Subject: Six-axis robot arm for our machine-tending cells

We build cells that load lathes and run sealing beads for subcontract machine shops. We need a floor-standing, six-axis industrial robot arm, 300 a year, to work with our own control cabinet (six servo amplifiers, three-phase 200 V, 24 V for brakes).

It must carry 15 kg at the tool flange, with the load's centre up to 100 mm ahead of the flange and 50 mm to one side, and 5 kg of valve gear on the forearm. The tool face must reach 1,350 mm from the vertical axis, and the arm must turn through 270 degrees. We need at least 130 degrees/s about the vertical axis, 120 in the two main arm movements, and 230, 230 and 350 at the wrist. Repeatability should be 0.15 mm.

Our plinths are tapped M16 on 370 x 300 mm. Grippers fit ISO 9409-1-50-4-M6. The arm may weigh 170 kg and, when parked, must pass a 700 mm gate. It must not lose its position when it is unplugged and moved.

The cells run two shifts, about 5,000 hours a year, at 5 to 40 °C in coolant mist and fine chips. A broken cable stops a customer's lathe, so cables must last and be quick to exchange. ISO 10218-1 applies.

We can pay 16,000 euros for each arm without its cabinet, on a yearly call-off order.

We understand that you have a general machine shop with sheet-metal work, welding and assembly, and the usual suppliers within reach: plastics moulders, foundries, forges, heat treaters, electronics assemblers, extruders, painters and drive dealers.

---

**What the load asks of each axis**

The payload weighs 15 x 9.81 = 147 N. With the wrist centre 135 mm behind the tool face, its lever on the bend axis is √(235² + 50²) = 240 mm, so it asks for 35 N m. The hand adds about 3. With the hand bent square to the forearm, the roll axis holds the same 38 N m. The twist axis sees 147 x 0.05 = 7 N m.

A lower arm of 550 mm and a forearm of 700, set 110 above the elbow, put the wrist centre 1,246 mm from the shoulder at the widest elbow angle of 155 degrees. With the shoulder 150 mm ahead of the vertical axis, the tool face reaches 150 + 1,246 + 135 = 1,531 mm.

**Keeping the elbow motor off the elbow**

A plain serial arm carries its elbow motor and reducer at the elbow. These weigh 7.0 + 6.35 kg and add 13.35 x 9.81 x 0.55 = 72 N m at the shoulder. That shoulder also holds the whole moment of the outstretched arm, an estimated 460 N m. It would need a larger reducer than the 412 N m size.

I put both motors on the turret, facing each other on the shoulder axis. One turns the lower arm. The other turns a 200 mm crank, and a 550 mm link carries that to the forearm's tail. The parallelogram splits the moment: I estimate under 300 N m at the shoulder and about 220 at the crank. Both take the same cycloidal reducer, 1:126, rated at 412 N m and 1,029 peak. Two equal drives also serve the price.

The link costs some elbow travel. At 25 and 155 degrees its lever shrinks to 200 x sin 25° = 84.5 mm, and peak torque loads it with 1,029 / 0.0845 = 12.2 kN. Its 20 mm pins are therefore alloy steel in preloaded tapered roller bearings.

The motors end 286 mm from the middle, so the parked arm is 572 mm wide. Each input gear sits on its motor's shaft; a further gear stage outboard would eat into the 64 mm that the gate leaves on each side.

**A swivel with a hole through it**

The harness must cross the vertical axis. Outside the turret it would snag and collect chips, so it rises through the middle. That moves the motor 100 mm aside: a 22-tooth pinion drives a 78-tooth gear on a hollow reducer, 32.54 x 78/22 = 1:115. At 150 degrees/s the motor runs at 2,880 rpm. The range is 290 degrees.

Stretched and loaded, the arm has an estimated 83 kg m² about this axis. The peak of 1,225 N m gives 15 rad/s², so full speed takes under 0.2 s.

**Three wrist motors behind the elbow**

Two motors out at the wrist would add 2 x 1.49 = 3 kg there, a fifth of the payload. All three sit behind the elbow instead. The top one turns a hollow roll tube; the lower two turn concentric shafts inside it. Strain-wave reducers give low backlash in little room.

| Axis | Ratio | Motor torque x ratio | Rated / peak |
|---|---|---|---|
| Roll | 102 | 97 N m | 51 / 127 N m |
| Bend | 104 | 99 N m | 44 / 96 N m |
| Twist | 50 | 47.5 N m | 21 / 44 N m |

The first figure leaves out gear losses; the reducers set the ratings. All three motors are the same 300 W type.

The inner shaft turns at 3,420 rpm. At 16 mm thick and 635 mm between supports it would whirl near 4,800, so it needs no steady bearing. In exchange, rolling drags bend and twist, and bending drags twist. The controller must correct for both.

**Castings for 300 a year**

Die-casting tools for housings of this size would not pay at 300 a year, and welded boxes need long fitting and stress relief. Sand castings give closed, ribbed sections for the cost of patterns. The base is grey iron, where mass does no harm. Most castings above it are A356 aluminium, at little over a third of iron's density; the crank is ductile iron.

The turret's legs are closed boxes with 10 mm walls. Its mould parts through the shoulder axis, so faces lean one degree from there and the seats for reducers, screws and buffers are milled. The connector box, junction hood and the covers of arm and base are sheet steel. Shafts are turned from bar or tube. Spur gears are hobbed in 16MnCr5 and hardened; mitre gears are bought.

**Stops that spare the link**

Urethane buffers end the swivel, shoulder and elbow travel. The elbow's buffers meet the barrel when folded and a horn on the crank when stretched, so nothing strikes the link from the side.

The swivel's stop energy is about ½ x 83 x 2.62² = 285 J, plus 66 J in rotor and gear. A buffer 70 mm long takes 350 J at 16 kN. That would leave nothing in reserve, and the lower arm's root would bear an estimated 160 MPa, close to the alloy's yield of about 170 in temper T6, which the castings' material entry must still name. I therefore use 90 mm, which takes 350 x 90/70 = 450 J at that force. The 351 J then press with about 16 x √(351/450) = 14 kN, and the root bears about 140 MPa. Such a blow still calls for an inspection. The extra length costs 10 degrees of range and leaves 290, 20 more than asked.

**Cables that twist over a long way**

Gripping the leads close to the swivel would concentrate the twist. I leave 920 mm free between the two cable entries, round the motor's cap and up a coated tube: 145 / 0.92 = 158 degrees per metre, against leads rated at 360. At the shoulder a 300 mm loop crosses the axis in a sleeve. At the elbow six leads lie side by side in a 540 mm loop.

Beyond the connector box, every lead ends in a plug or lug that passes the tube and the wall openings, so the harness is made and tested on the bench and exchanged whole. If its swivel loop could only be reached from the base's open underside, the arm would have to come off its plinth. So the base has a gasketed cover in front, on four screws, and the window behind it, 116 x 90 mm, lies between the loop's two guides. With the connector box off, a second window of 124 x 112 mm leads to the swivel motor's plugs and the tube. No wire crosses the wrist; gripper lines must be dressed outside. Two lithium cells on a board in the connector box keep the encoder counts.

**Assembly and service**

The base takes the swivel case with its motor, then the reducer, connector box and turret. Shoulder reducers enter their cheeks from outside, crank and lower arm are bolted to them, and plates and motors close the cheeks. The forearm is built on the bench, pinned at the elbow and joined to the link. The harness can go in last. Six M6 screws free the wrist, whose short shafts slide out of keyed sockets. Reamed holes take pins for setting each zero.

**Check against the request**

- Payload, 15 kg plus 5 kg: held at rest, with 38 N m on the bend's 44 and an estimated 300 at most on the shoulder's 412. Life in motion at 5,000 hours a year isn't shown. A cautious sum that books the whole moment to the shoulder alone passes 412 N m by about a tenth, so life at full stretch is to be tested. Before release, the reducers' mean torque and the castings' fatigue must be worked out for the cells' cycle: at the elbow's peak torque the forearm's tail bears 121 MPa, about twice the 60 MPa or so that A356-T6 endures for 500 million cycles. If the cycle often comes near that, the tail must be thickened or the torque capped.
- Reach: met, 1,531 mm for 1,350. Turning range: met, 290 degrees for 270.
- Speeds: 150, 140, 140, 260, 260 and 410 degrees/s by the ratios, for 130, 120, 120, 230, 230 and 350 asked. This needs motors with top speeds of 3,000 rpm (main) and 4,600 rpm (wrist); to be tested.
- Repeatability: to be tested.
- Mass: met, 147 kg of 170. Parked width: met, 572 mm for a gate of 700.
- Plinth and tool patterns: met, 18 mm holes for M16 on 370 x 300 mm and four M6 on a 50 mm circle. 200 V supply and 24 V brakes: met, all six motors are bought so.
- Position kept when unplugged: provided by the cells; holding time to be tested.
- Quick cable exchange: provided, with the arm on its plinth. Plugs and split entries let the harness out whole. A hand about 100 mm wide passes both windows of the base, the guides' screws lie some 50 mm behind the front one and 15 beside it, and the largest plug, 23 x 20 mm and so about 30 across its corners, passes the tube's bore of 39 and leaves a gap 15 high for the motor leads, 10 mm at most, that go up first. The time it takes is to be tested. Cable life at 5,000 hours a year: to be tested.
- Temperature, mist and chips: lip seals, gaskets and sealed bearings are fitted; to be tested.
- ISO 10218-1: brakes on all axes and stops on the three main ones; to be assessed with the cabinet.
- Price: not costed, so 16,000 euros isn't shown; quotes for 300 a year must be added up before release. Two motor types, equal shoulder drives, sand castings and bought reducers serve it.

design.py (build123d, millimetres) builds the pieces and their assembly, and ends with product, the parts list, where each made piece names the folder of its shop programs. Part 1 of 5:

FILE: design.py
"""Six-axis industrial robot with a parallel link, for 15 kg. It reaches toward +y."""

import functools
import math
from bisect import bisect
from itertools import accumulate
from typing import NamedTuple

from build123d import *


# Axes
SHOULDER_OUT, SHOULDER_UP = 150, 600
ARM, CRANK = 550, 200  # the sides of the parallelogram
OFFSET = 110  # elbow to the roll axis
FOREARM, HAND = 700, 135  # elbow to wrist centre, wrist centre to flange
LEAN = 37
ARM_BACK, ARM_FORWARD = 60, 90
FOLDED, STRETCHED = 25, 155  # angle between crank and lower arm
SWING = 145  # of the swivel, to each side

# Shop sizes
DRAFT, STOCK = 1.5, 3
SLIP, EASY, SEAT, PRESS = 0.04, 0.15, 0.01, 0.03  # play on a pilot and on a large one; interference at a bearing and in a press fit
CUP_GRIP = 0.05  # interference at a tapered roller bearing's cup, R7: it outlasts the growth of warm aluminium
BOND = 0.02  # play in a seat that is filled with retaining compound
EDGE_BREAK = 0.4  # on the cut edges of castings that a hand meets
PITCHES = {3: 0.5, 4: 0.7, 5: 0.8, 6: 1, 8: 1.25, 10: 1.5, 12: 1.75, 16: 2}
CLEAR = {3: 3.4, 4: 4.5, 5: 5.5, 6: 6.6, 8: 9, 10: 11, 16: 18}
SINK = {3: 6.5, 4: 8, 5: 10, 6: 11, 8: 15, 10: 18}
HEAD = {3: 5.5, 4: 7, 5: 8.5, 6: 10, 8: 13, 10: 16, 16: 24}
# Keys of DIN 6885: width, depth in shaft, depth in hub. The thin tubes of 20 and 25 take the 3 x 3 key of a smaller shaft, which bears their 2 N m
KEY = {8: (2, 1.2, 1), 11: (4, 2.5, 1.8), 12: (4, 2.5, 1.8), 20: (3, 1.8, 1.4), 22: (6, 3.5, 2.8), 25: (3, 1.8, 1.4)}
DOWELS = {4: (12, 7), 8: (20, 13), 10: (24, 13)}  # length, and depth of the hole that it is pressed into
# A dowel beside a close pilot, and the second of a pair, is a diamond pin. Its head, SLIP under size, takes up 0.1 toward pilot or partner and 0.02 across
DIAMOND_LAND, DIAMOND_ANGLE = 0.2, 60  # width of its two lands, in diameters; angle between the flats
DIAMOND_GRIP = {4: 0.02, 8: 0.025, 10: 0.025}  # interference of its shank, s6
ARM_PIN, WRIST_PIN = 6, 4  # the pins that the axes are zeroed with

# Base
FOOT_X, FOOT_Y, FOOT_R, FOOT_LOW, FOOT_HIGH = 185, 150, 40, 3, 20
ANCHOR_SEAT = 26
BASE_TOP, BASE_R, NOSE_R, BASE_WALL, BASE_RIM, BASE_TAPER = 170, 152, 110, 7, 24, 3
NECK_Y, NECK_HALF, NECK_TOP = -166, 106, 150
COVER_Y, COVER_Z, COVER_SIZE, COVER_WINDOW = 222, 74, (144, 118), (116, 90, 10)  # the cover in the base's front, behind which the swivel's loop is reached
DECK, CASE_TOP, CASE_R, NIPPLE_Z = 20, 240, 118, 40  # swivel case
STOP_AT, STOP_PAST, STOP_SPAN, STOP_Z, STOP_TOP, STOP_LUG = 120, 1, (165, 235), 261, 296, 32  # swivel stop: its direction, and how far past the range it is met
# Buffers: diameter and length. The swivel's has a steel striking face and takes up 450 J in 63 mm at 16 kN; those of shoulder and elbow 110 J in 13 mm at 17 kN
SWIVEL_BUFFER, ARM_BUFFER, STUD = (70, 90), (40, 40), (10, 15)
SHEET, BEND_R = 2, 2
BOX_HALF, BOX_REAR, BOX_LOW, BOX_TOP, BOX_FLANGE = 85, -260, 5, 243, 21
LID_LIP, LID_PLAY, LID_FOAM, LID_SEAL = 20, 0.2, 3, 10
PLATE_GASKET, PLATE_GAP = 1.5, 1.25  # as cut and as squeezed
PLATE_HALF, PLATE_HIGH, PLATE_THICK, PLATE_Z = 81, 84, 3, 48
SOCKET_X, SOCKET_FLANGE, SOCKET_PITCH, SOCKET_D, SOCKET_BORE = (-52, 8), 50.8, 39.7, 44.45, 38.5  # MS3102, shell 28
PLUG_NUTS, BOOT_LONG = {18: 32, 28: 50, 32: 56}, 42  # MS3106: shell and coupling nut
FITTING_Z, AIR_X, USER_X, USER_PITCH = 208, -14, 36, 60
BOARD_SIZE, BOARD_PITCH, BOARD_Z, STANDOFF = (110, 64, 1.6), (100, 54), 150, 10
BASE_WINDOW, ENTRY_AT, ENTRY_D, EARTH_AT = (124, 112, 10, -20, 78), (-40, 60), 63, [(58, 62), (58, 36)]  # inside the box
CLINCH_HOLE = {3: 4.2, 4: 5.4}
BOARD_CELLS = [(-20, 9.5), (-20, -9.5)]
BOARD_PLUGS = {"J1": (-26, 25), "J2": (22, 25), "J3": (43, 12), "J4": (43, 0), "J5": (43, -12), "J6": (10, -25)}

# Motors
MAIN_FRAME, MAIN_PILOT, MAIN_PCD, MAIN_FLANGE, MAIN_SHAFT, MAIN_REACH = 130, 110, 145, 13, 22, 45
MAIN_STACK, MAIN_BRAKE, MAIN_END, MAIN_CAP = 68, 96, 133, 66
MAIN_PLUGS = {"power": (26, 52, MAIN_FRAME / 2 - 1, -40), "encoder": (15, 36, MAIN_CAP / 2, -119)}  # diameter, length, and its socket's place on the motor's front
SMALL_FRAME, SMALL_PILOT, SMALL_PCD, SMALL_FLANGE, SMALL_SHAFT, SMALL_REACH = 54, 50, 60, 6, 11, 32
SMALL_STACK, SMALL_BRAKE, SMALL_END = 72, 104, 130
SMALL_LEADS = (-60, -117)  # outlets for power and encoder

SWIVEL_RATIO, SWIVEL_OFFSET = 32.54, 100
SWIVEL_FLANGE, SWIVEL_PILOT, SWIVEL_PCD, SWIVEL_GRIP, SWIVEL_HIGH, SWIVEL_OUTPUT, SWIVEL_SPIGOT = 222, 182, 204, 22, 57, 160, 90
TURRET_PCD, CENTRE_PCD, CENTRE_Z, PINION_Z = 130, 68, 200, 180
TUBE_D, TUBE_BORE, TUBE_SEAT, TUBE_TOP, TUBE_ENTRY = 45, 39, 44, 313, 50
TUBE_MOUTH, TUBE_FLARE = 42, 4  # the tube's lower end, where the leads sweep in
TURRET_Z = CASE_TOP + SWIVEL_HIGH

# Turret. Its mould parts across y through the shoulder axis, and the sizes hold there
TURRET_DRAFT = 1
FLOOR, FLOOR_LOW, FLOOR_TOP, FLOOR_REAR, FLOOR_FRONT, FLOOR_HALF = 23, 4, 29, -104, 248, 146  # the screws' seats lie at FLOOR
FLOOR_ROUND = 1.5
SKIRT_R, SKIRT_WALL, SKIRT_DROP = 125, 9, 46
CHEEK_IN, CHEEK_OUT, CHEEK_R, MOTOR_FACE = 73, 140, 87, 153
LEG_IN, LEG_EDGE, LEG_OUT, LEG_FRONT, LEG_WALL = 78, 123, 139, 226, 10
BUTTRESS_IN, BUTTRESS_REAR, BUTTRESS_FRONT = 44, 84, 214  # widens the right leg, which carries the arm
LEG_BEND = (-80, 230, -150)  # the hollow sweep of the legs' backs
LUG_X, LUG_HIGH = 110, 119
LUG_THREAD = (16, 28)  # takes the 27 mm shank of an eye bolt DIN 580 M16
REAR_LUG = (100, -66, 47)  # with these the slings stand on both sides of the centre of mass
SHELF_IN, SHELF_REAR, SHELF_TOP, WEB_RIB = 33, 23, 226, 122
BRACKET_FRONT, BRACKET_TOP = 279, 203  # carries the front buffer
BUFFER_X, BUFFER_Y, SHOULDER_PAST = 55, (44, 255), 2  # the lower arm meets the shoulder buffers so many degrees past its range
ZERO_LEAN, ZERO_R = 75, 98  # leaning forward so far, the lower arm is pinned to the turret
WINDOW_D, WINDOW_Z = 36, (184, 56)  # each leg's outer and inner window: they hold its core, and a motor's plugs pass them
TURRET_WASHER = (10.5, 25, 4)  # DIN 7349, hardened
RISE = SHOULDER_UP - TURRET_Z

# Shoulder reducers
MAIN_RATIO = 126
HUB_FACE, HUB_R, HUB_PCD, HUB_PILOT = 70, 60, 88, 50
RV_FLANGE, RV_PILOT, RV_PCD, RV_CARRIER, RV_SEAT, RV_BACK, RV_LONG, RV_INPUT_SEAT, RV_SPIGOT = 159, 136, 148, 118, 34, 52, 66, 20, 128

# Lower arm: along it, left, right, rear, front, fullness
ARM_ROWS = [(78, -58, 66, -52, 52, 5), (120, -58, 63, -47, 52, 5), (170, -58, 60, -38, 52, 5), (280, -58, 56, -38, 51, 5), (356, -58, 53, -38, 49, 5),
            (430, -61, 58, -38, 47, 5), (470, -75, 73, -39, 45, 5.5), (505, -82, 82, -40, 42, 5.5), (535, -83, 83, -40, 41, 5), (ARM + 40, -83, 83, -40, 40, 5)]
ARM_ROOM = [(70, 1, 32, -20, 42, 4), (120, 1, 38, -27, 44, 4), (185, 0, 51, -31, 45, 4), (232, -48, 51, -31, 45, 4), (290, -51, 49, -31, 44, 4),
            (356, -51, 46, -31, 42, 4), (430, -53, 50, -31, 40, 4), (470, -57, 56, -32, 38, 4), (512, -60, 60, -33, 35, 4)]
NOTCH, NOTCH_LEFT, NOTCH_WEB = (-7, 184), -44, (-6, 14, 128)  # clears the crank
ARM_HUB_IN, ARM_NECK, CROTCH, FORK_IN, FORK_OUT = 34, 34, (467, 503), 64, 80
GUSSETS = ((-2, 14, -51), (22, 45, 50))  # front and rear: how far they reach across, down and out
HATCH_FACE, HATCH_AT, HATCH_SIZE, HATCH_RIM, HATCH_WINDOW = 56, 340, (66, 134), 13, (40, 70, 19)
FOOT_CLAMP, SILL, ARM_EARTH = (4, -29), 464, (-40, -4, 330)  # the harness's screws
EYE_AT, EYE_D, EYE_FACE = 436, 42, 42
BUFFER_AT, BUFFER_SEAT, BUFFER_SIZE = (-37, 321), 40, (16, 22, 12)  # a pad on the arm's back, beside the link

# Elbow, crank and link
ELBOW_HALF, ELBOW_R, ELBOW_SHAFT, ELBOW_BUSH, ELBOW_BEARING, ELBOW_CAP, ELBOW_PCD = 61, 36, 25, 35, 37, 56, 45
ELBOW_DATUM, ELBOW_ZERO, ELBOW_ZERO_AT = 46, 45, 150  # the bore that both cup seats are centred on; where, and at which angle, the forearm is pinned to the lower arm
BOSS_LEFT, BOSS_RIGHT, BOSS_R = -46, 6, 27
CRANK_LEFT, CRANK_RIGHT, CRANK_PARTING, CRANK_FLAT, CRANK_FLAT_AT = -40, -18, -36, 48, 110  # the flat on the hub lets the link pass
LINK_LEFT, LINK_RIGHT, LINK_EYE, LINK_HALF, LINK_THICK, LINK_X = -68, -47, 25, 17, 17, -58
PIN_D, PIN_COLLAR, PIN_HEAD, PIN_BEARINGS = 20, 25, 30, (-40, -4)
# The elbow's stops spare the link any blow from the side. Folded, the barrel meets a buffer on the lower arm's front; stretched, a horn of the crank meets one
# in the notch. Each is met ELBOW_PAST beyond the range, and all else stays clear through the 5 degrees in which it takes up the axis's 93 J
ELBOW_PAST, FOLDED_STOP, STRETCHED_STOP = 0.5, (155, 52), (-32, 152)  # along and square to the forearm; across and along the lower arm

# Forearm
SIDE_MOTOR, TOP_MOTOR, SIDE_LOBE, TOP_LOBE, BELLY = 46, 70, 35, 37, 63
HOUSING_REAR, HOUSING_FRONT, HOUSING_R = -48, 40, 69
CASE_FACE, CASE_REAR, CASE_ROOM, CASE_FLOOR = -60, -110, 29, -99
TAIL_LEFT, TAIL_RIGHT, TAIL_TOP, TAIL_HOLLOW = -44, -26, 53, (-93, -58.5, 70)  # the hollow clears the lower arm's crotch
RIB_LEFT, RIB_RIGHT, RIB_TOP, WEB_X = -56, -4, 45.5, (-40, 26)
HOOD_X, HOOD_REAR, HOOD_SIDE, HOOD_FRONT, HOOD_TOP, HOOD_DROP, HOOD_RIB = (2, 73), -130, -112, -66, 48, 42, 54
BLOCK_X, BLOCK_Y, BLOCK_PITCH, CLIP_EYE = 27, -111, 29, 21

# Roll drive. Like the bend's, its reducer is a housed unit that is screwed on from outside, by a flange on each side
ROLL_RATIO, ROLL_SEAT, ROLL_FLANGE, ROLL_PILOT, ROLL_PCD, ROLL_GRIP, ROLL_OUTPUT, ROLL_LONG, ROLL_INPUT = 50, 12, 110, 86, 102, 12, 86, 34, -24
ROLL_GEAR_Y, ROLL_GEAR_PCD, ROLL_GEAR_ROOM, HUB_BOLTS, HUB_FLANGE, HUB_THICK = -44, 34, 99, 77, 7, 12
ROLL_TUBE_D, ROLL_TUBE_PILOT, ROLL_TUBE_BORE, ROLL_TUBE_WAIST, ROLL_TUBE_PCD = 60, 41, 40, 46, 51
BARREL_FLANGE, BARREL_PCD, BARREL_PILOT, BARREL_END, BARREL_NOSE, BARREL_WALL = 14, 124, 112, 572, 102, 6
BARREL_ROWS, BARREL_BLEND = [(108, 62), (92, 250), (81, 470), (100, 540)], 500  # diameter and place; the radius between
PAD_Y, PAD_PITCH, PAD_TOP = 150, 60, 60  # takes the 5 kg of gear on the forearm
BEND_GEAR_Y, TWIST_GEAR_Y, GEAR_WIDE = -85, -97, 10

# Wrist, measured from its centre
WRIST_REAR, WRIST_FLANGE, WRIST_PCD, WRIST_PILOT, WRIST_NECK, WRIST_HALF, WRIST_R = -112, 12, 88, 70, 59, 32, 36
ADAPTER, PINION_BEARING, PINION_D, COUPLING, SHIM = 14, -40, 20, 24, 0.5
WRIST_RECESS, SPIGOT_RELIEF = 3, 0.3  # the body's spigot stops short of the floor of the adapter's recess, so that only its flange bears
BEND_RATIO, BEND_FACE, BEND_PILOT, BEND_FLANGE, BEND_CASE_PCD, BEND_GRIP, BEND_OUTPUT, BEND_PCD, BEND_OUT = 80, 35, 50, 90, 84, 17, 70, 62, 69
DRUM_D, DRUM_IN, BEND_SEAT, BEND_COVER, TILT_PAD, BRIDGE_END = 92, 22, 57, 77, (72, 40, 44), 17  # the cover is the hand's right cheek; its pad: place, length, height
CHEEK_GAP, SIDE_FACE, SIDE_COVER, SIDE_LOBES = 35, -48, 20, (37, 29)
SECOND_SHAFT, BRIDGE_D, NOSE_FACE, NOSE_D = 66, 43, 96, 84
SLEEVE_D, SLEEVE_PILOT, SLEEVE_PCD, SLEEVE_IN = 40, 28, 34, 24
SMALL_MOUNT, BEND_MOUNT, SPUR_X = 21, 27, 52  # apex to the mitre gears' backs and to the spur gears
TWIST_RATIO, TWIST_FLANGE, TWIST_PILOT, TWIST_PCD, TWIST_GRIP, TOOL_THICK = 50, 80, 56, 71, 8, 11
TOOL_D, TOOL_PCD, TOOL_RECESS, TOOL_FIXING = 63, 50, 31.5, 46  # ISO 9409-1-50-4-M6
ROLL_ZERO, BEND_ZERO, TWIST_ZERO = (-47, 0), (-31.5, 0), -120  # places of the zero pins' holes

# Harness. Each lead: its diameter, its place in the cable entries, and its place in the sleeve that crosses the shoulder.
# The leads are fine-stranded robot cables in polyurethane jackets, rated to twist 360 degrees a metre each way and to flex at 7.5 diameters
LEADS = {"twist power": (5, (-7.5, 6.5), (-5.5, 0)), "bend power": (5, (-4, 13), (-2.5, 5)), "roll power": (5, (4, 0), (2.5, -5)), "air": (6, (0, 6.5), (0, 0)),
         "wrist encoders": (5, (7.5, 6.5), (5.5, 0)), "user signals": (5, (4, 13), (2.5, 5)), "arm earth": (4, (-4, 0), (-2.5, -5)),
         "shoulder power": (10, (6.5, -10)), "elbow power": (10, (-6.5, -10)), "shoulder encoder": (5, (14, -3)), "elbow encoder": (5, (-14, -3)),
         "swivel power": (10, (20, -13)), "swivel encoder": (5, (23, 3))}  # the last two pass the box's cable entry only
HARNESS_X, CLAMP_REACH = 17, 32
CLIP_BAND, CLIP_REACH = 1.5, HOOD_RIB - BLOCK_X - 1
UNDER_MOTOR = {"power": (185, 60, 106, 0.5), "encoder": (258, 30, 72, 1.2)}  # each lead's way to its plug, from the middle of the shoulder axis: out, forward, down, and its slant
OVER_FLOOR = {"power": (37, 67, 55, -0.7, -1), "encoder": (44, 70, 48, -0.3, -0.5)}  # and its way to the right leg, with its slant across and up

# The swivel's loop, 920 long. Only the two cable entries grip the leads. Untied and greased, they twist all the way between them:
# round the swivel motor's cap, where they lie loose in two guides, and up the tube
LOOP_GUIDES, LOOP_SCREW_Z, LOOP_EYE = (135, 45), 62, 32  # the guides' directions from the motor, their screws' height, their bore
LOOP_BUNCH = 0.8  # the leads lie so much closer together than in the entries
LOOP_START, LOOP_RISE = (-92, 100, 35, (0, 1, 0)), [(87, 48, 60, (-0.45, -1, 0.55)), (0, 0, 190, (0, 0, 1))]

# The shoulder's loop, 300 long, passes the axis in a sleeve that is gripped at both ends. The turret's clip stands low on a boss, and aims it at the axis
CLIP_AT, CLIP_PITCH, CLIP_LEAN, CLIP_BOSS = (56, 79, 80), 25, 5, 18
SLEEVE_RISE, SHOULDER_LOOP = (20, 36, 64, (0.6, 1, -0.15)), (25, 95, 120, (-0.2, 1.15, 1))

# The elbow's loop, 540 long, has no sleeve. From the arm's foot to a flat clamp on the elbow's lug the leads lie side by side, in a long helix that straightens as the forearm rises.
# Each wears a thin braided sheath there against the cast walls, which is not drawn
ELBOW_LOOP = [((25, 34, 182), (0, 0.3, 1), (7, -1.5, -3.5)), ((38, -7, 307), (-0.4, -0.4, 1), (-0.5, -5, -3.5)),
              ((-41, -10, 394), (-0.3, 0, 1), (1.5, -5.5, -4.5))]  # the row's middle, its heading, and the step from lead to lead
ROW_AT, ROW_SKEW, ROW_PITCH = (31, 8), 25, 6  # the flat clamp's middle, across and above the elbow
ROW_CLAMP, ROW_FOOT, ROW_SCREWS = (39, 10, 8), 2, 50
WRAP_Y, WRAPS = 9, {"twist power": (35, 41), "bend power": (40, 43), "air": (45, 40), "user signals": (52, 45), "roll power": (52, 39),
                    "wrist encoders": (58, 40)}  # the row from left to right, and where each lead then lies still on the lug: across and up

# Coil of connecting cables: its middle, its lean, and each plug's place and heading in its plane
COIL_AT, COIL_LEAN = (0, -215, 335), 37
PLUG_SPOTS = [(97, -130, 58, -130), (172, -75, 58, -110), (-168, -65, -25, -87), (70, 122, -60, 165), (108, -42, 25, 145), (-104, 0, -24, 78)]
POWER_COIL = [(152, -5, 32), (115, 110, 0), (4, 154, 0), (-115, 100, 0), (-155, -20, 0), (-100, -120, 0), (19, -147, 0), (105, -100, -4), (118, 20, -2), (22, 120, -23),
              (-110, 100, -23)]
SIGNAL_COIL = [(170, 52, 45), (67, 127, 24), (-45, 70, 24), (-85, -57, 24), (-45, -185, 24), (54, -230, 14), (156, -180, 10), (200, -55, 8), (176, 124, 0), (20, 190, -5),
               (-130, 115, 0),
               (-172, -35, 22), (-115, -150, 20), (9, -177, 0), (125, -135, 0), (178, -10, -8), (120, 135, -20), (0, 165, -24), (-120, 95, -46), (-140, -55, -22),
               (-40, -165, -22), (110, -130, -10), (160, 20, -32)]
GREY_COIL = [(135, -105, 16), (45, -168, 16), (-95, -140, 18), (-172, 10, 10), (-120, 140, 14), (15, 216, 0), (142, 152, 16), (192, -10, 26), (160, -150, 20),
             (37, -222, 25), (-65, -160, 12),
             (-118, -30, 18), (-90, 85, 18), (-7, 137, 16), (100, 100, 10), (158, -40, 2), (55, -170, -12), (-95, -135, -12), (-138, -30, 16), (-100, 62, 17), (5, 94, 6),
             (115, 66, 12),
             (165, -35, -12), (70, -150, -14), (-70, -115, -16)]

# Bearings and seals: bore, outside, width
ELBOW_ROLLERS, LINK_ROLLERS, MITRE_BALLS = (25, 52, 16.25), (20, 42, 15), (8, 16, 5)
NOSE_BALLS, TRUNNION_BALLS, PINION_BALLS, TAIL_BALLS, SMALL_BALLS, IDLER_BALLS = (60, 85, 13), (40, 52, 7), (25, 47, 12), (25, 42, 9), (10, 19, 5), (6, 19, 6)
SWIVEL_SEAL, INPUT_SEAL, ELBOW_SEAL, LINK_SEAL, NOSE_SEAL = (45, 62, 8), (35, 50, 7), (35, 52, 7), (25, 42, 5), (60, 85, 8)


# ---------------------------------------------------------------- features that many pieces share

def on(way, x=0, y=0, z=0):
    """The plane through a point that looks along way."""
    normal = [float(way[0] + "1") * (way[1] == name) for name in "XYZ"]
    return Plane((x, y, z), x_dir=(0, 1, 0) if way[1] == "X" else (1, 0, 0), z_dir=normal)


def to(way, x=0, y=0, z=0, turn=0):
    return on(way, x, y, z).location * Rot(0, 0, turn)


SIDES = (("+X", 1), ("-X", -1))


def polar(r, angle, u=0, v=0):
    return u + r * math.cos(math.radians(angle)), v + r * math.sin(math.radians(angle))


def ring(pcd, count, first=0, u=0, v=0):
    return [polar(pcd / 2, first + 360 * k / count, u, v) for k in range(count)]


def grid(wide, high, u=0, v=0):
    return [(u + a * wide / 2, v + b * high / 2) for a, b in ((1, 1), (-1, 1), (-1, -1), (1, -1))]


def belt(*discs):
    """The outline that runs anticlockwise round discs (u, v, r); a negative r is a hollow bend."""
    if len(discs) == 1:
        return Face(Wire.make_circle(discs[0][2], Plane(discs[0][:2])))
    pairs = list(zip(discs, discs[1:] + discs[:1]))
    ways = [math.degrees(math.atan2(b[1] - a[1], b[0] - a[0]) - math.acos((a[2] - b[2]) / math.dist(a[:2], b[:2]))) for a, b in pairs]
    with BuildSketch() as outline:
        with BuildLine():
            for k, ((u, v, r), (u1, v1, r1)) in enumerate(pairs):
                sweep = (ways[k] - ways[k - 1]) % 360 - 360 * (r < 0)
                ThreePointArc(*[polar(r, ways[k - 1] + sweep * part, u, v) for part in (0, 0.5, 1)])
                Line(polar(r, ways[k], u, v), polar(r1, ways[k], u1, v1))
        make_face()
    face = outline.sketch.face()
    return face if face.normal_at().Z > 0 else -face


def oblong(wide, high, r, u=0, v=0):
    return tuple((a, b, r) for a, b in grid(wide - 2 * r, high - 2 * r, u, v))


def slab(discs, at, low, high, edge=0, draft=DRAFT, mode=Mode.ADD):
    """An outline drawn out to both sides of a parting plane, with draft and rounded edges."""
    halves = []
    for way, amount in ((-1, -low), (1, high)):
        if amount:
            face = at * belt(*discs)
            half = extrude(face if way > 0 else -face, amount, taper=draft, mode=Mode.PRIVATE).solid()
            halves.append(half.fillet(edge, half.faces().sort_by(Axis(at.origin, at.z_dir * way))[-1].edges()) if edge else half)
    solid = halves[0].fuse(halves[1]) if len(halves) > 1 else halves[0]
    if mode != Mode.PRIVATE:
        add(solid, mode=mode)
    return solid


def drum(discs, at, length, pull, edge=0):
    """A boss that lies in the parting plane: its two ends lean in along the pull."""
    core = slab(discs, at, 0, length, draft=0, mode=Mode.PRIVATE)
    reach = max(math.hypot(u, v) + r for u, v, r in discs) + 10
    parting = Plane(at.origin + at.z_dir * length / 2, x_dir=at.z_dir, z_dir=pull)
    box = core.bounding_box()
    tall = max(abs((corner - parting.origin).dot(parting.z_dir)) for corner in (box.min, box.max)) + 2
    boss = (core & slab(oblong(length - 0.2, 2 * reach, 3), parting, -tall, tall, mode=Mode.PRIVATE)).solid()
    if edge:
        boss = boss.fillet(edge, [e for e in boss.edges() if e.geom_type == GeomType.ELLIPSE])
    add(boss)


def creases(solid, where=lambda middle: True):
    """The edges at which two faces meet at an angle, each with the difference of their normals."""
    sides = {}
    for face in solid.faces():
        for edge in face.edges():
            sides.setdefault(edge, []).append(face.normal_at(edge @ 0.5))
    return [(edge, across) for edge, normals in sides.items() if where(edge @ 0.5) and (across := normals[0] - normals[-1]).length > 0.25]


def blend(casting, r, where=lambda middle: True):
    """Rounds the hollow edges of a casting."""
    solid = casting.solid()
    fillet([edge for edge, across in creases(solid, where) if solid.is_inside(edge @ 0.5 + across.normalized() * 0.2)], r)


class Turned(NamedTuple):
    """Steps (diameter, up to z) from start on; (from diameter, to diameter, up to z) is a cone."""
    outside: list
    inside: list = ()
    start: float = 0
    edge: float = 0.4

    def rims(self):
        """Outside and inside as (r, z), both with z rising, and their edges broken."""
        def corners(steps):
            levels = [self.start, *(step[-1] for step in steps)]
            points = [p for step, z in zip(steps, levels) for p in ((step[0] / 2, z), (step[-2] / 2, step[-1]))]
            return [p for k, p in enumerate(points) if k == 0 or p != points[k - 1]]

        outer, inner = corners(self.outside), corners(self.inside or [(0, self.outside[-1][-1])])
        loop, broken = [Vector(p) for p in outer + inner[::-1]], []
        for before, p, after in zip(loop[-1:] + loop, loop, loop[1:] + loop[:1]):
            a, b = p - before, after - p
            size = min(self.edge, 0.45 * a.length, 0.45 * b.length) * (p.X > 0 and a.normalized().cross(b.normalized()).Z > 0.99)
            broken.append([p - a.normalized() * size, p + b.normalized() * size] if size else [p])
        flat = lambda groups: [(round(p.X, 4), round(p.Y, 4)) for group in groups for p in group]
        return flat(broken[:len(outer)]), flat(broken[len(outer):])[::-1]

    def spin(self, at=Plane.XY, mode=Mode.ADD):
        outer, inner = self.rims()
        with BuildSketch(Plane(at.origin, x_dir=at.x_dir, z_dir=-at.y_dir)) as half:
            Polygon(*outer, *inner[::-1], align=None)
        return revolve(half.sketch, Axis(at.origin, at.z_dir), mode=mode)


class Flat(NamedTuple):
    """A machined face: all within the outline is taken off down to the plane."""
    name: str
    at: Plane
    discs: tuple
    stock: float = STOCK + 1

    def cut(self):
        slab(self.discs, self.at, 0, self.stock, draft=0, mode=Mode.SUBTRACT)


class Bore(NamedTuple):
    """A stepped bore, (diameter, depth) from the plane inward, with a lead-in."""
    name: str
    at: Plane
    steps: list
    lead: float = 0.5

    def cut(self):
        d = self.steps[0][0]
        mouth = [(d + 2 * self.lead, d, self.lead)] if self.lead else []
        Turned(mouth + list(self.steps), edge=0).spin(self.at.reverse(), Mode.SUBTRACT)


class Holes(NamedTuple):
    """A pattern of drilled, reamed or tapped holes; sink is a counterbore (diameter, depth)."""
    name: str
    at: Plane
    points: list
    d: float
    depth: float
    kind: str = "drill"
    through: bool = True
    sink: tuple = None

    def cut(self):
        with Locations(*self.places()):
            if self.sink:
                CounterBoreHole(self.d / 2, self.sink[0] / 2, self.sink[1], self.depth)
            else:
                Hole(self.d / 2, self.depth)
            if self.kind == "tap" and not self.through:
                Hole((self.d - PITCHES[self.d]) / 2, self.depth + 2 * PITCHES[self.d])
        if self.kind == "ream" and not self.through:
            self.point()

    def point(self):
        """The cone that the drill leaves."""
        with Locations(*self.places(-self.depth)):
            Cone(0, self.d / 2, 0.3 * self.d, align=(Align.CENTER, Align.CENTER, Align.MAX), mode=Mode.SUBTRACT)

    def places(self, lift=0):
        return [self.at.location * Pos(u, v, lift) for u, v in self.points]

    def seats(self):
        return self.places(-self.sink[1] if self.sink else 0)

    def threads(self):
        return [{"male": False, "d": self.d, "pitch": PITCHES[self.d], "from": list(a.position), "to": list(b.position)}
                for a, b in zip(self.places(), self.places(-self.depth))]


def tapped(name, at, points, size, depth, through=False):
    return Holes(name, at, points, size, depth, "tap", through)


def cleared(name, at, points, size, depth, sunk=0):
    return Holes(name, at, points, CLEAR[size], depth, sink=(SINK[size], sunk) if sunk else None)


def dowelled(at, points, d=4):
    return Holes("dowels", at, points, d, DOWELS[d][1], "ream", False)


def mated(dowels, at=None):
    """The holes for the same dowels in the piece that lies against them; at is its face, if it has another frame."""
    length, depth = DOWELS[dowels.d]
    return dowels._replace(at=at or dowels.at.reverse(), points=[(u, -v) for u, v in dowels.points], depth=length - depth + 2)


def zero_hole(at, point, d, depth, through=False):
    return Holes("hole for the zero pin", at, [point], d, depth, "ream", through)


def radial(at, r, angle):
    """The plane that looks outward from a plane's axis, at the radius r."""
    point = at.from_local_coords(polar(r, angle))
    return Plane(point, x_dir=at.z_dir, z_dir=point - at.origin)


def port(name, at, depth, way=0):
    """The thread for a grease nipple or plug; if the wall is thicker, a narrow way goes on through it."""
    return [Holes("grease way", at, [(0, 0)], 3, way)] * bool(way) + [tapped(name, at, [(0, 0)], 6, depth, not way)]


class Keyseat(NamedTuple):
    """On the +X side of a shaft along Z."""
    shaft: float
    z: float
    length: float = 8

    def floor(self):
        return Plane((self.shaft / 2 - KEY[self.shaft][1], 0, self.z), x_dir=(0, 0, 1), z_dir=(1, 0, 0))

    def cut(self, mode=Mode.SUBTRACT):
        with BuildSketch(self.floor()) as slot:
            SlotOverall(self.length, KEY[self.shaft][0])
        extrude(slot.sketch, KEY[self.shaft][0], mode=mode)


def keyway(bore, low, high):
    with Locations((0, 0, low)):
        Box(bore / 2 + KEY[bore][2], KEY[bore][0], high - low, align=(Align.MIN, Align.CENTER, Align.MIN), mode=Mode.SUBTRACT)


def machine(*features):
    for feature in features:
        feature.cut()


def turned(shape, *features):
    with BuildPart() as piece:
        shape.spin()
        machine(*features)
    return piece.part


def tooth_gap(module, teeth, backlash):
    """The gap between two involute teeth of 20 degrees, about the +X axis of their wheel."""
    pitch = module * teeth / 2
    base, root, tip = pitch * math.cos(math.radians(20)), pitch - 1.25 * module, pitch + 1.3 * module
    involute = lambda r: math.tan(math.acos(base / r)) - math.acos(base / r)
    flank = lambda r, side: polar(r, side * math.degrees((math.pi * module / 2 + backlash) / 2 / pitch + involute(max(r, base)) - involute(pitch)))
    start = max(base, root)
    with BuildSketch() as gap:
        with BuildLine():
            for side in (1, -1):
                ThreePointArc(*[flank(r, side) for r in (start, pitch + 0.1 * module, tip)])
                if root < base:
                    Line(flank(root, side), flank(base, side))
            Line(flank(root, 1), flank(root, -1))
            Line(flank(tip, 1), flank(tip, -1))
        make_face()
    return gap.sketch.face()


class Gear(NamedTuple):
    """A spur gear with a tooth on +X, cut from low to high on its blank."""
    module: float
    teeth: int
    low: float
    high: float
    blank: Turned
    keyed: float = 0
    holes: tuple = ()
    backlash: float = 0.06

    def meshed(self, other, toward, turn=0):
        """How far this gear is turned when it lies at the angle toward from the other."""
        return toward + 180 - (180 - (toward - turn) * other.teeth) % 360 / self.teeth


def gear(wheel):
    with BuildPart() as piece:
        wheel.blank.spin()
        gap = extrude(Pos(0, 0, wheel.low) * tooth_gap(wheel.module, wheel.teeth, wheel.backlash), wheel.high - wheel.low, dir=(0, 0, 1), mode=Mode.PRIVATE)
        with PolarLocations(0, wheel.teeth, 180 / wheel.teeth):
            add(gap, mode=Mode.SUBTRACT)
        if wheel.keyed:
            keyway(wheel.keyed, wheel.blank.start, wheel.blank.outside[-1][-1])
        machine(*wheel.holes)
    return piece.part


def folded(corners, thickness=SHEET, r=BEND_R):
    """The section of a sheet that is folded square at corners; the metal lies left of their line."""
    points = [Vector(p) for p in corners]
    lefts = [Vector(0, 0, thickness).cross((b - a).normalized()) for a, b in zip(points, points[1:])]
    backs = [p + shift for p, shift in zip(points, [lefts[0], *(a + b for a, b in zip(lefts, lefts[1:])), lefts[-1]])]
    with BuildSketch() as strip:
        Polygon(*points, *backs[::-1], align=None)
        for k in range(1, len(points) - 1):
            outer, inner = (points[k], backs[k])[::1 if lefts[k - 1].cross(lefts[k]).Z > 0 else -1]
            fillet(strip.vertices().sort_by_distance(outer)[0], r + thickness)
            fillet(strip.vertices().sort_by_distance(inner)[0], r)
    return strip.sketch.face()


def section(x, y0, y1, z0, z1, n):
    """The outline across X at x, with draft from z = 0. n: 2 an ellipse, 6 nearly square."""
    y, half, edges = (y0 + y1) / 2, (y1 - y0) / 2, []
    for high in (z1, z0):
        lean = 1.3 * math.tan(math.radians(DRAFT)) * abs(high)
        turns = [k * math.pi / 400 for k in range(401)]
        rise = [abs(math.sin(t)) ** (2 / n) if 0 < k < 400 else 0 for k, t in enumerate(turns)]
        fine = [Vector(x, y + (half - lean * r) * math.copysign(abs(math.cos(t)) ** (2 / n), math.cos(t)), high * r) for t, r in zip(turns, rise)]
        run = [0, *accumulate((b - a).length for a, b in zip(fine, fine[1:]))]
        spots = [(bisect(run, s := run[-1] * k / 16) - 1, s) for k in range(1, 16)]
        points = [fine[0], *(fine[i] + (fine[i + 1] - fine[i]) * ((s - run[i]) / (run[i + 1] - run[i])) for i, s in spots), fine[-1]]
        ways = [Vector(0, -lean, way * high).normalized() * (run[-1] / 16) for way in (1, -1)]
        edges.append(Edge.make_spline(points, ways, parameters=list(range(17)), scale=False))
    return Wire(edges)


def even(rows, count=36):
    """Rows at even steps, on curves that pass through the given ones and never overshoot them."""
    steps = [math.hypot(b[0] - a[0], max(abs(v - u) for u, v in zip(a[1:5], b[1:5]))) for a, b in zip(rows, rows[1:])]
    rates = [[(v - u) / h for u, v in zip(a, b)] for a, b, h in zip(rows, rows[1:], steps)]
    slopes = [rates[0], *([2 * p * q / (p + q) if p * q > 0 else 0 for p, q in zip(a, b)] for a, b in zip(rates, rates[1:])), rates[-1]]
    out = []
    for i in range(count):
        s, k = i * sum(steps) / (count - 1), 0
        while k < len(steps) - 1 and s > steps[k]:
            s, k = s - steps[k], k + 1
        t, h = s / steps[k], steps[k]
        out.append([(1 + 2 * t) * (1 - t) ** 2 * a + t * (1 - t) ** 2 * h * p + t * t * (3 - 2 * t) * b + t * t * (t - 1) * h * q
                    for a, b, p, q in zip(rows[k], rows[k + 1], slopes[k], slopes[k + 1])])
    return out


def body(rows, at, barrel=0):
    """A smooth solid through rows (x, y0, y1, z0, z1, n); barrel rounds its end about y with that radius."""
    x, y0, y1, z0, z1, n = rows[-1]
    if barrel:
        rows = rows[:-1] + [(x - barrel * (1 - math.sqrt(1 - f * f)), y0, y1, z0 * f, z1 * f, n) for f in (1, 0.97, 0.93, 0.87, 0.8, 0.7, 0.6, 0.5, 0.4, 0.3, 0.2)]
    return Solid.make_loft([at * section(*row) for row in even(rows)])


# ---------------------------------------------------------------- base

def egg(grow=0):
    return (0, 0, BASE_R + grow), (0, SWIVEL_OFFSET, NOSE_R + grow)


BASE_FLARE = (BASE_TOP - FOOT_LOW) * math.tan(math.radians(BASE_TAPER))
FEET = grid(2 * FOOT_X, 2 * FOOT_Y)
DECK_POINTS = [polar(BASE_R - BASE_RIM / 2, a) for a in (18, -22, -68, -112, -158, 162)] + [polar(NOSE_R - BASE_RIM / 2, a, 0, SWIVEL_OFFSET) for a in (60, 120)]
BOX_POINTS = grid(2 * BOX_HALF + BOX_FLANGE + 3, 90, 0, 85)
BASE_PADS = [Flat("foot pad", on("-Z", x, y), ((0, 0, FOOT_R - 4),)) for x, y in FEET]
BASE_FACE = Flat("deck face", on("+Z", z=BASE_TOP), egg(2))
BASE_NECK = Flat("box face", on("-Y", y=NECK_Y), oblong(2 * NECK_HALF + 8, NECK_TOP + 30, 5, 0, NECK_TOP / 2), 8)
BASE_ANCHORS = Holes("anchor holes", on("+Z", z=ANCHOR_SEAT + STOCK), FEET, CLEAR[16], ANCHOR_SEAT + STOCK, sink=(40, STOCK))
BASE_DOWELS = Holes("dowel holes", on("+Z", z=FOOT_HIGH), [(side * (FOOT_X + 4), -FOOT_Y + 52) for side in (1, -1)], 12, FOOT_HIGH, "ream")
BASE_CLAMPS = Holes("clamping holes", on("+Z", z=FOOT_HIGH), [(side * (FOOT_X - 3), y) for side in (1, -1) for y in (-70, 80)], 9, FOOT_HIGH)
BASE_THREADS = tapped("deck screws", BASE_FACE.at, DECK_POINTS, 10, DECK + 1, through=True)
BASE_BOX_THREADS = tapped("box screws", BASE_NECK.at, BOX_POINTS, 6, 12)
BASE_EARTH = tapped("earth screws", BASE_NECK.at, EARTH_AT, 6, 11)
BASE_FRONT = Flat("cover face", on("+Y", 0, COVER_Y, COVER_Z), oblong(170, 170, 5), 8)
COVER_POINTS = grid(COVER_SIZE[0] - 14, COVER_SIZE[1] - 14)
BASE_COVER_THREADS = tapped("cover screws", BASE_FRONT.at, COVER_POINTS, 5, 10)
BASE_DECK_DOWELS = dowelled(BASE_FACE.at, [polar(BASE_R - BASE_RIM / 2, -135), polar(NOSE_R - BASE_RIM / 2, 20, 0, SWIVEL_OFFSET)], 10)
LOOP_WALL = NOSE_R + BASE_FLARE - (LOOP_SCREW_Z - FOOT_LOW) * math.tan(math.radians(BASE_TAPER))
BASE_GUIDES = [tapped("loop guide", Plane(radial(on("+Z", 0, SWIVEL_OFFSET, LOOP_SCREW_Z), LOOP_WALL, angle).location * Rot(0, BASE_TAPER, 0)), [(0, 0)], 5, BASE_WALL + 1, True)
               for angle in LOOP_GUIDES]


@functools.cache
def base_shape():
    parting = on("+Z", z=FOOT_LOW)
    corners = [(x, y, FOOT_R) for x, y in FEET]
    sole = (corners[0], (0, SWIVEL_OFFSET, NOSE_R + 16), corners[1], (-330, 0, -150), corners[2], (-112, -205, -45), (112, -205, -45), corners[3], (330, 0, -150))
    with BuildPart() as shape:
        for x, y in FEET:
            slab(((0, 0, 8), (x * 0.82, y * 0.82, 8)), parting, 0, 120)
        with Locations(parting):
            Cone(222, 132, 120, align=(Align.CENTER, Align.CENTER, Align.MIN), mode=Mode.INTERSECT)
        slab(sole, parting, 0, FOOT_HIGH - FOOT_LOW, edge=5)
        slab(egg(BASE_FLARE), parting, 0, BASE_TOP + STOCK - FOOT_LOW, draft=BASE_TAPER)
        slab(oblong(2 * NECK_HALF + 6, 90, 8, 0, NECK_Y + 38), parting, 0, NECK_TOP - FOOT_LOW, edge=5)
        blend(shape, 4)
        for x, y in FEET:
            slab(((x, y, FOOT_R - 12),), parting, 0, ANCHOR_SEAT + STOCK - FOOT_LOW, edge=3)
            slab(((x, y, FOOT_R - 6),), parting, -FOOT_LOW - STOCK, 0)
        slab(oblong(COVER_SIZE[0] + 10, 64, 10, 0, COVER_Y - 25), parting, 0, COVER_Z + COVER_SIZE[1] / 2 + 3 - FOOT_LOW, edge=3)
    return shape.part


@functools.cache
def base_room():
    with BuildPart() as room:
        slab(egg(BASE_FLARE - BASE_WALL + 1), on("+Z", z=FOOT_LOW - 20), 0, BASE_TOP - DECK - FOOT_LOW + 20, draft=BASE_TAPER, edge=4)
        slab(egg(-BASE_RIM), on("+Z", z=BASE_TOP - 2 * DECK), 0, 3 * DECK + 5, draft=0)
        slab(oblong(MAIN_FRAME + 12, MAIN_FRAME + 12, 24, 0, SWIVEL_OFFSET), on("+Z", z=BASE_TOP - 2 * DECK), 0, 3 * DECK + 5, draft=0)  # 6 clear of the motor's flange
        slab(((-MAIN_FRAME / 2 - 17, SWIVEL_OFFSET + 3, 20),), on("+Z", z=BASE_TOP - 2 * DECK), 0, 3 * DECK + 5, draft=0)  # and of its socket
        slab(oblong(*BASE_WINDOW), on("-Y", y=-60), 0, 140, draft=0)
        slab(oblong(*COVER_WINDOW), on("+Y", 0, 150, COVER_Z), 0, 90, draft=0)
    return room.part


def make_base():
    with BuildPart() as base:
        add(base_shape())
        add(base_room(), mode=Mode.SUBTRACT)
        machine(*BASE_PADS, BASE_FACE, BASE_NECK, BASE_ANCHORS, BASE_DOWELS, BASE_CLAMPS, BASE_THREADS, BASE_BOX_THREADS, BASE_EARTH, BASE_DECK_DOWELS, *BASE_GUIDES,
                BASE_FRONT, BASE_COVER_THREADS)
    return base.part


COVER_OUTLINE = oblong(*COVER_SIZE, 8)
COVER_HOLES = cleared("screws", on("+Z", z=PLATE_THICK), COVER_POINTS, 5, PLATE_THICK)
COVER_GASKET_HOLES = cleared("screws", on("+Z", z=PLATE_GASKET), COVER_POINTS, 5, PLATE_GASKET)


def make_base_cover():
    with BuildPart() as cover:
        slab(COVER_OUTLINE, Plane.XY, 0, PLATE_THICK, draft=0)
        machine(COVER_HOLES)
    return cover.part


def make_base_gasket():
    with BuildPart() as gasket:
        slab(COVER_OUTLINE, Plane.XY, 0, PLATE_GASKET, draft=0)
        slab(oblong(*COVER_WINDOW), Plane.XY, 0, PLATE_GASKET, draft=0, mode=Mode.SUBTRACT)
        machine(COVER_GASKET_HOLES)
    return gasket.part


# The swivel case closes the base, holds the first gear stage and carries motor, reducer and the swivel's stop
CASE_HIGH, STOP_HIGH, STOP_MIDDLE = CASE_TOP - BASE_TOP, STOP_TOP - BASE_TOP, sum(STOP_SPAN) / 2
STOP_RIB = STOP_Z - SWIVEL_BUFFER[0] / 2 - 3 - BASE_TOP  # the rib that braces the stop block stays under the buffers
ZERO_OUT = STOP_MIDDLE + 22  # where the turret is pinned to the stop block
STOP_ZERO = polar(ZERO_OUT, STOP_AT)
STOP_LOBE = polar(ZERO_OUT + 13, STOP_AT)  # the middle of the deck's lobe under the stop block


def deck_outline(grow=0):
    return *egg(grow), (*STOP_LOBE, 57 + grow)


def stop_flank(side, along, inset=0):
    """A point on the stop block's flank, which lies parallel to the turret's lug when that meets the buffer."""
    ray = STOP_AT + side * (180 - SWING - STOP_PAST)
    return polar(STOP_LUG / 2 + SWIVEL_BUFFER[1] + inset, ray - side * 90, *polar(along, ray))


def stop_seat(side):
    point, inward = (Vector(*stop_flank(side, STOP_MIDDLE, inset), STOP_Z - BASE_TOP) for inset in (0, 1))
    return Plane(point, z_dir=point - inward + Vector(0, 0, math.tan(math.radians(DRAFT))))


SWIVEL_UNDER = Flat("underside", on("-Z"), tuple((u, -v, r) for u, v, r in deck_outline(2))[::-1])
SWIVEL_FACE = Flat("reducer face", on("+Z", z=CASE_HIGH), ((0, 0, CASE_R + 4),))
SWIVEL_HUMP = Flat("pinion room", SWIVEL_FACE.at, ((0, SWIVEL_OFFSET, 40),))
SWIVEL_STOP_FACE = Flat("stop block", on("+Z", z=STOP_HIGH), ((*STOP_LOBE, 55),))
SWIVEL_BORE = Bore("reducer seat", SWIVEL_FACE.at, [(SWIVEL_PILOT, 16)], 1)
SWIVEL_TUBE_BORE = Bore("tube seat", on("+Z", z=DECK + 1), [(56, 3), (TUBE_SEAT, DECK + 1.5)], 0)
SWIVEL_MOTOR_BORE = Bore("motor seat", on("-Z", y=SWIVEL_OFFSET), [(MAIN_PILOT, 5), (54, 50)])
SWIVEL_MOTOR_THREADS = tapped("motor screws", SWIVEL_MOTOR_BORE.at, ring(MAIN_PCD, 4, 45), 8, 14)
SWIVEL_THREADS = tapped("reducer screws", SWIVEL_FACE.at, ring(SWIVEL_PCD, 8, 22.5), 10, 21)
SWIVEL_STOP_THREADS = [tapped("buffer", stop_seat(side), [(0, 0)], STUD[0], STUD[1] + 1.5) for side in (1, -1)]
SWIVEL_DECK_DOWELS = mated(BASE_DECK_DOWELS, SWIVEL_UNDER.at)._replace(depth=DECK, through=True)
SWIVEL_DOWEL = dowelled(SWIVEL_FACE.at, [(0, -SWIVEL_PCD / 2)], 8)
SWIVEL_ZERO = zero_hole(SWIVEL_STOP_FACE.at, STOP_ZERO, ARM_PIN, 12)
SWIVEL_DECK_HOLES = cleared("deck screws", on("+Z", z=DECK), DECK_POINTS, 10, DECK, 2)
SWIVEL_CLAMPS = Holes("clamping holes", SWIVEL_DECK_HOLES.at, ring(2 * BASE_R - BASE_RIM, 4, 180)[:3] + [(0, SWIVEL_OFFSET + NOSE_R - BASE_RIM / 2)], CLEAR[6], DECK)
CASE_PARTING = 6  # level with the floors of the pockets for the clamping screws
PORT_X = CASE_R + 4 - (NIPPLE_Z - CASE_PARTING) * math.tan(math.radians(DRAFT))
SWIVEL_PORTS = [tapped("grease inlet and drain", on(way, side * PORT_X, 0, NIPPLE_Z), [(0, 0)], 6, 8) for way, side in SIDES]
SWIVEL_WAYS = [Holes("grease way", port.at, [(0, 0)], 3, 40) for port in SWIVEL_PORTS]

@functools.cache
def swivel_case_shape():
    parting = on("+Z", z=CASE_PARTING)
    r, lean = 8, (STOP_Z - BASE_TOP - CASE_PARTING) * math.tan(math.radians(DRAFT))
    near, far = STOP_SPAN[0] + r - lean, STOP_SPAN[1] - r + lean
    with BuildPart() as shape:
        slab(deck_outline(), parting, 0, DECK - CASE_PARTING, edge=3)
        slab(((0, 0, CASE_R),), parting, 0, CASE_HIGH + STOCK - CASE_PARTING)
        slab(((0, SWIVEL_OFFSET, 38),), parting, 0, CASE_HIGH + STOCK - CASE_PARTING)
        slab([(*stop_flank(side, along, r - lean), r) for side, along in ((-1, near), (-1, far), (1, far), (1, near))], parting, 0, STOP_HIGH + STOCK - CASE_PARTING)
        blend(shape, 8, lambda middle: middle.Z > DECK + 1)
        blend(shape, 5)
        slab(deck_outline(), parting, -STOCK - CASE_PARTING, 0)
        slab(((*polar(CASE_R - 5, STOP_AT), 26), (*polar(STOP_MIDDLE + 8, STOP_AT), 26)), parting, 0, STOP_RIB - CASE_PARTING, edge=4)
        for _, side in SIDES:
            slab(oblong(20, 24, 3, side * (CASE_R - 6)), parting, 0, NIPPLE_Z + 13 - CASE_PARTING, edge=2)
        slab(((0, 0, SWIVEL_PILOT / 2 - STOCK),), on("+Z", z=CASE_HIGH + STOCK), DECK - CASE_HIGH - STOCK, 0, edge=4, draft=2, mode=Mode.SUBTRACT)
        for x, y in SWIVEL_CLAMPS.points:
            slab(((x, y, 8),), on("+Z", z=-STOCK), 0, STOCK + CASE_PARTING, draft=5, mode=Mode.SUBTRACT)
    return shape.part


def make_swivel_case():
    with BuildPart() as case:
        add(swivel_case_shape())
        machine(SWIVEL_UNDER, SWIVEL_FACE, SWIVEL_HUMP, SWIVEL_STOP_FACE, SWIVEL_BORE, SWIVEL_TUBE_BORE, SWIVEL_MOTOR_BORE, SWIVEL_MOTOR_THREADS, SWIVEL_THREADS,
                *SWIVEL_STOP_THREADS, SWIVEL_DECK_HOLES, SWIVEL_CLAMPS, SWIVEL_DECK_DOWELS, SWIVEL_DOWEL, SWIVEL_ZERO, *SWIVEL_PORTS, *SWIVEL_WAYS)
    return case.part


CABLE_TUBE = Turned([(TUBE_SEAT + 2 * PRESS, DECK - 2), (TUBE_D, TUBE_TOP - BASE_TOP)], [(TUBE_MOUTH, TUBE_BORE, TUBE_FLARE), (TUBE_BORE, TUBE_TOP - BASE_TOP)],
                    edge=0.8)  # its bore is coated with PTFE
CENTRE_HOLES = cleared("screws", on("-Z"), ring(CENTRE_PCD, 6), 5, 16)
CENTRE_GEAR = Gear(2, 78, 0, 16, Turned([(160, 16)], [(56, 16)], edge=0.5), holes=(CENTRE_HOLES,), backlash=0.1)
SWIVEL_PINION = Gear(2, 22, 18, 36, Turned([(38, 18), (48, 36)], [(MAIN_SHAFT, 36)]), MAIN_SHAFT, (tapped("set screw", on("+X", 19, 0, 9), [(0, 0)], 6, 7, True),),
                     0.1)


def make_cable_tube():
    return turned(CABLE_TUBE)


def make_centre_gear():
    return gear(CENTRE_GEAR)


def make_swivel_pinion():
    return gear(SWIVEL_PINION)


# The connector box is welded tight to its front and its floor, and shut by two gaskets and a cable entry
BOX_FRONT = NECK_Y - PLATE_THICK
BOX_SECTION = [(-BOX_HALF, BOX_FRONT), (-BOX_HALF, BOX_REAR), (BOX_HALF, BOX_REAR), (BOX_HALF, BOX_FRONT)]
BOX_BACK = on("-Y", y=BOX_REAR)
PLATE_POINTS = grid(2 * PLATE_HALF - 18, PLATE_HIGH - 12)
LID_SCREW_Z, LID_SCREW_Y = BOX_TOP + SHEET - LID_LIP + 6, BOX_FRONT - 14
LID_POINTS = [(side * (BOX_HALF - 16), LID_SCREW_Z) for side in (1, -1)]
PLATE_WINDOW = (2 * PLATE_HALF - 12, 56, 4)
BOX_WINDOWS = [oblong(*PLATE_WINDOW, 0, PLATE_Z), oblong(46, 18, 2, USER_X, FITTING_Z)]
BOX_STANDOFFS = cleared("screws of the board's standoffs", BOX_BACK, grid(*BOARD_PITCH, 0, BOARD_Z), 3, SHEET)
BOX_NUTS = [Holes("nuts for plate and lid", BOX_BACK, [(u, v + PLATE_Z) for u, v in PLATE_POINTS] + LID_POINTS, CLINCH_HOLE[4], SHEET),
            *(Holes("nut for the lid", on(way, side * BOX_HALF, LID_SCREW_Y, LID_SCREW_Z), [(0, 0)], CLINCH_HOLE[4], SHEET) for way, side in SIDES)]
BOX_USER_NUTS = Holes("nuts for the user socket", BOX_BACK, [(USER_X + side * USER_PITCH / 2, FITTING_Z) for side in (1, -1)], CLINCH_HOLE[3], SHEET)
BOX_AIR = Holes("air coupling", BOX_BACK, [(AIR_X, FITTING_Z)], 14.5, SHEET)


def make_connector_box():
    with BuildPart() as box:
        extrude(on("+Z", z=BOX_LOW) * folded(BOX_SECTION), BOX_TOP - BOX_LOW, dir=(0, 0, 1))
        for window in BOX_WINDOWS:
            slab(window, BOX_BACK, -SHEET, 0, draft=0, mode=Mode.SUBTRACT)
        machine(BOX_STANDOFFS, BOX_AIR, *BOX_NUTS, BOX_USER_NUTS)
    return box.part


FRONT_HALF = [(BOX_HALF + BOX_FLANGE, BOX_LOW), (BOX_HALF + BOX_FLANGE, NECK_TOP), (BOX_HALF, NECK_TOP), (BOX_HALF, BOX_TOP)]
FRONT_OUTLINE = FRONT_HALF + [(-x, z) for x, z in FRONT_HALF[::-1]]
FRONT_FACE = on("-Y", y=BOX_FRONT)
FRONT_HOLES = cleared("flange screws", FRONT_FACE, BOX_POINTS, 6, PLATE_THICK)
FRONT_EARTH = cleared("earth screws", FRONT_FACE, EARTH_AT, 6, PLATE_THICK)
FRONT_ENTRY = Holes("cable entry", FRONT_FACE, [ENTRY_AT], ENTRY_D, PLATE_THICK)


def make_box_front():
    with BuildPart() as front:
        with BuildSketch(FRONT_FACE):
            Polygon(*FRONT_OUTLINE, align=None)
        extrude(amount=-PLATE_THICK)
        machine(FRONT_HOLES, FRONT_EARTH, FRONT_ENTRY)
    return front.part


def box_plan(front, inset, r):
    return oblong(2 * (BOX_HALF - inset), front - BOX_REAR - 2 * inset, r, 0, (front + BOX_REAR) / 2)


FLOOR_OUTLINE = box_plan(BOX_FRONT + SHEET, SHEET, BEND_R)
LID_GASKET = box_plan(NECK_Y, 0, 1), box_plan(NECK_Y, LID_SEAL, 4)


def make_box_floor():
    with BuildPart() as sheet:
        slab(FLOOR_OUTLINE, on("+Z", z=BOX_LOW), 0, SHEET, draft=0)
    return sheet.part


LID_TOP, LID_CORNER = BOX_TOP + SHEET + BEND_R, SHEET + BEND_R + LID_PLAY
LID_HALF, LID_FRONT, LID_REAR, LID_LOW = BOX_HALF + SHEET + LID_PLAY, NECK_Y + SHEET + LID_PLAY, BOX_REAR - SHEET, LID_TOP - LID_LIP - BEND_R
LID_HOLES = [cleared("screws", on("-Y", y=LID_REAR), LID_POINTS, 4, SHEET),
             *(cleared("screw", on(way, side * LID_HALF, LID_SCREW_Y, LID_SCREW_Z), [(0, 0)], 4, SHEET) for way, side in SIDES)]


def make_box_lid():
    arch = lambda first, last: folded([(first, LID_LOW), (first, LID_TOP), (last, LID_TOP), (last, LID_LOW)])
    with BuildPart() as lid:
        extrude(on("+X", LID_CORNER - LID_HALF) * arch(LID_FRONT, LID_REAR), 2 * (LID_HALF - LID_CORNER), dir=(1, 0, 0))
        extrude(on("-Y", y=LID_REAR + LID_CORNER) * arch(LID_HALF, -LID_HALF), LID_FRONT - LID_REAR - 2 * LID_CORNER, dir=(0, 1, 0))
        machine(*LID_HOLES)
    return lid.part


def make_lid_gasket():
    with BuildPart() as gasket:
        slab(LID_GASKET[0], Plane.XY, 0, LID_FOAM, draft=0)
        slab(LID_GASKET[1], Plane.XY, 0, LID_FOAM, draft=0, mode=Mode.SUBTRACT)
    return gasket.part


PLATE_OUTLINE = oblong(2 * PLATE_HALF, PLATE_HIGH, 4)
PLATE_FACE = on("+Z", z=PLATE_THICK)
PLATE_HOLES = cleared("screws", PLATE_FACE, PLATE_POINTS, 4, PLATE_THICK)
PLATE_SOCKETS = Holes("sockets", PLATE_FACE, [(x, 0) for x in SOCKET_X], math.ceil(SOCKET_D), PLATE_THICK)
PLATE_THREADS = tapped("socket screws", PLATE_FACE, [p for x in SOCKET_X for p in grid(SOCKET_PITCH, SOCKET_PITCH, x)], 3, PLATE_THICK, True)


def make_connector_plate():
    with BuildPart() as plate:
        slab(PLATE_OUTLINE, Plane.XY, 0, PLATE_THICK, draft=0)
        machine(PLATE_HOLES, PLATE_SOCKETS, PLATE_THREADS)
    return plate.part


GASKET_HOLES = cleared("screws", on("+Z", z=PLATE_GASKET), PLATE_POINTS, 4, PLATE_GASKET)


def make_plate_gasket():
    with BuildPart() as gasket:
        slab(PLATE_OUTLINE, Plane.XY, 0, PLATE_GASKET, draft=0)
        slab(oblong(*PLATE_WINDOW), Plane.XY, 0, PLATE_GASKET, draft=0, mode=Mode.SUBTRACT)
        machine(GASKET_HOLES)
    return gasket.part
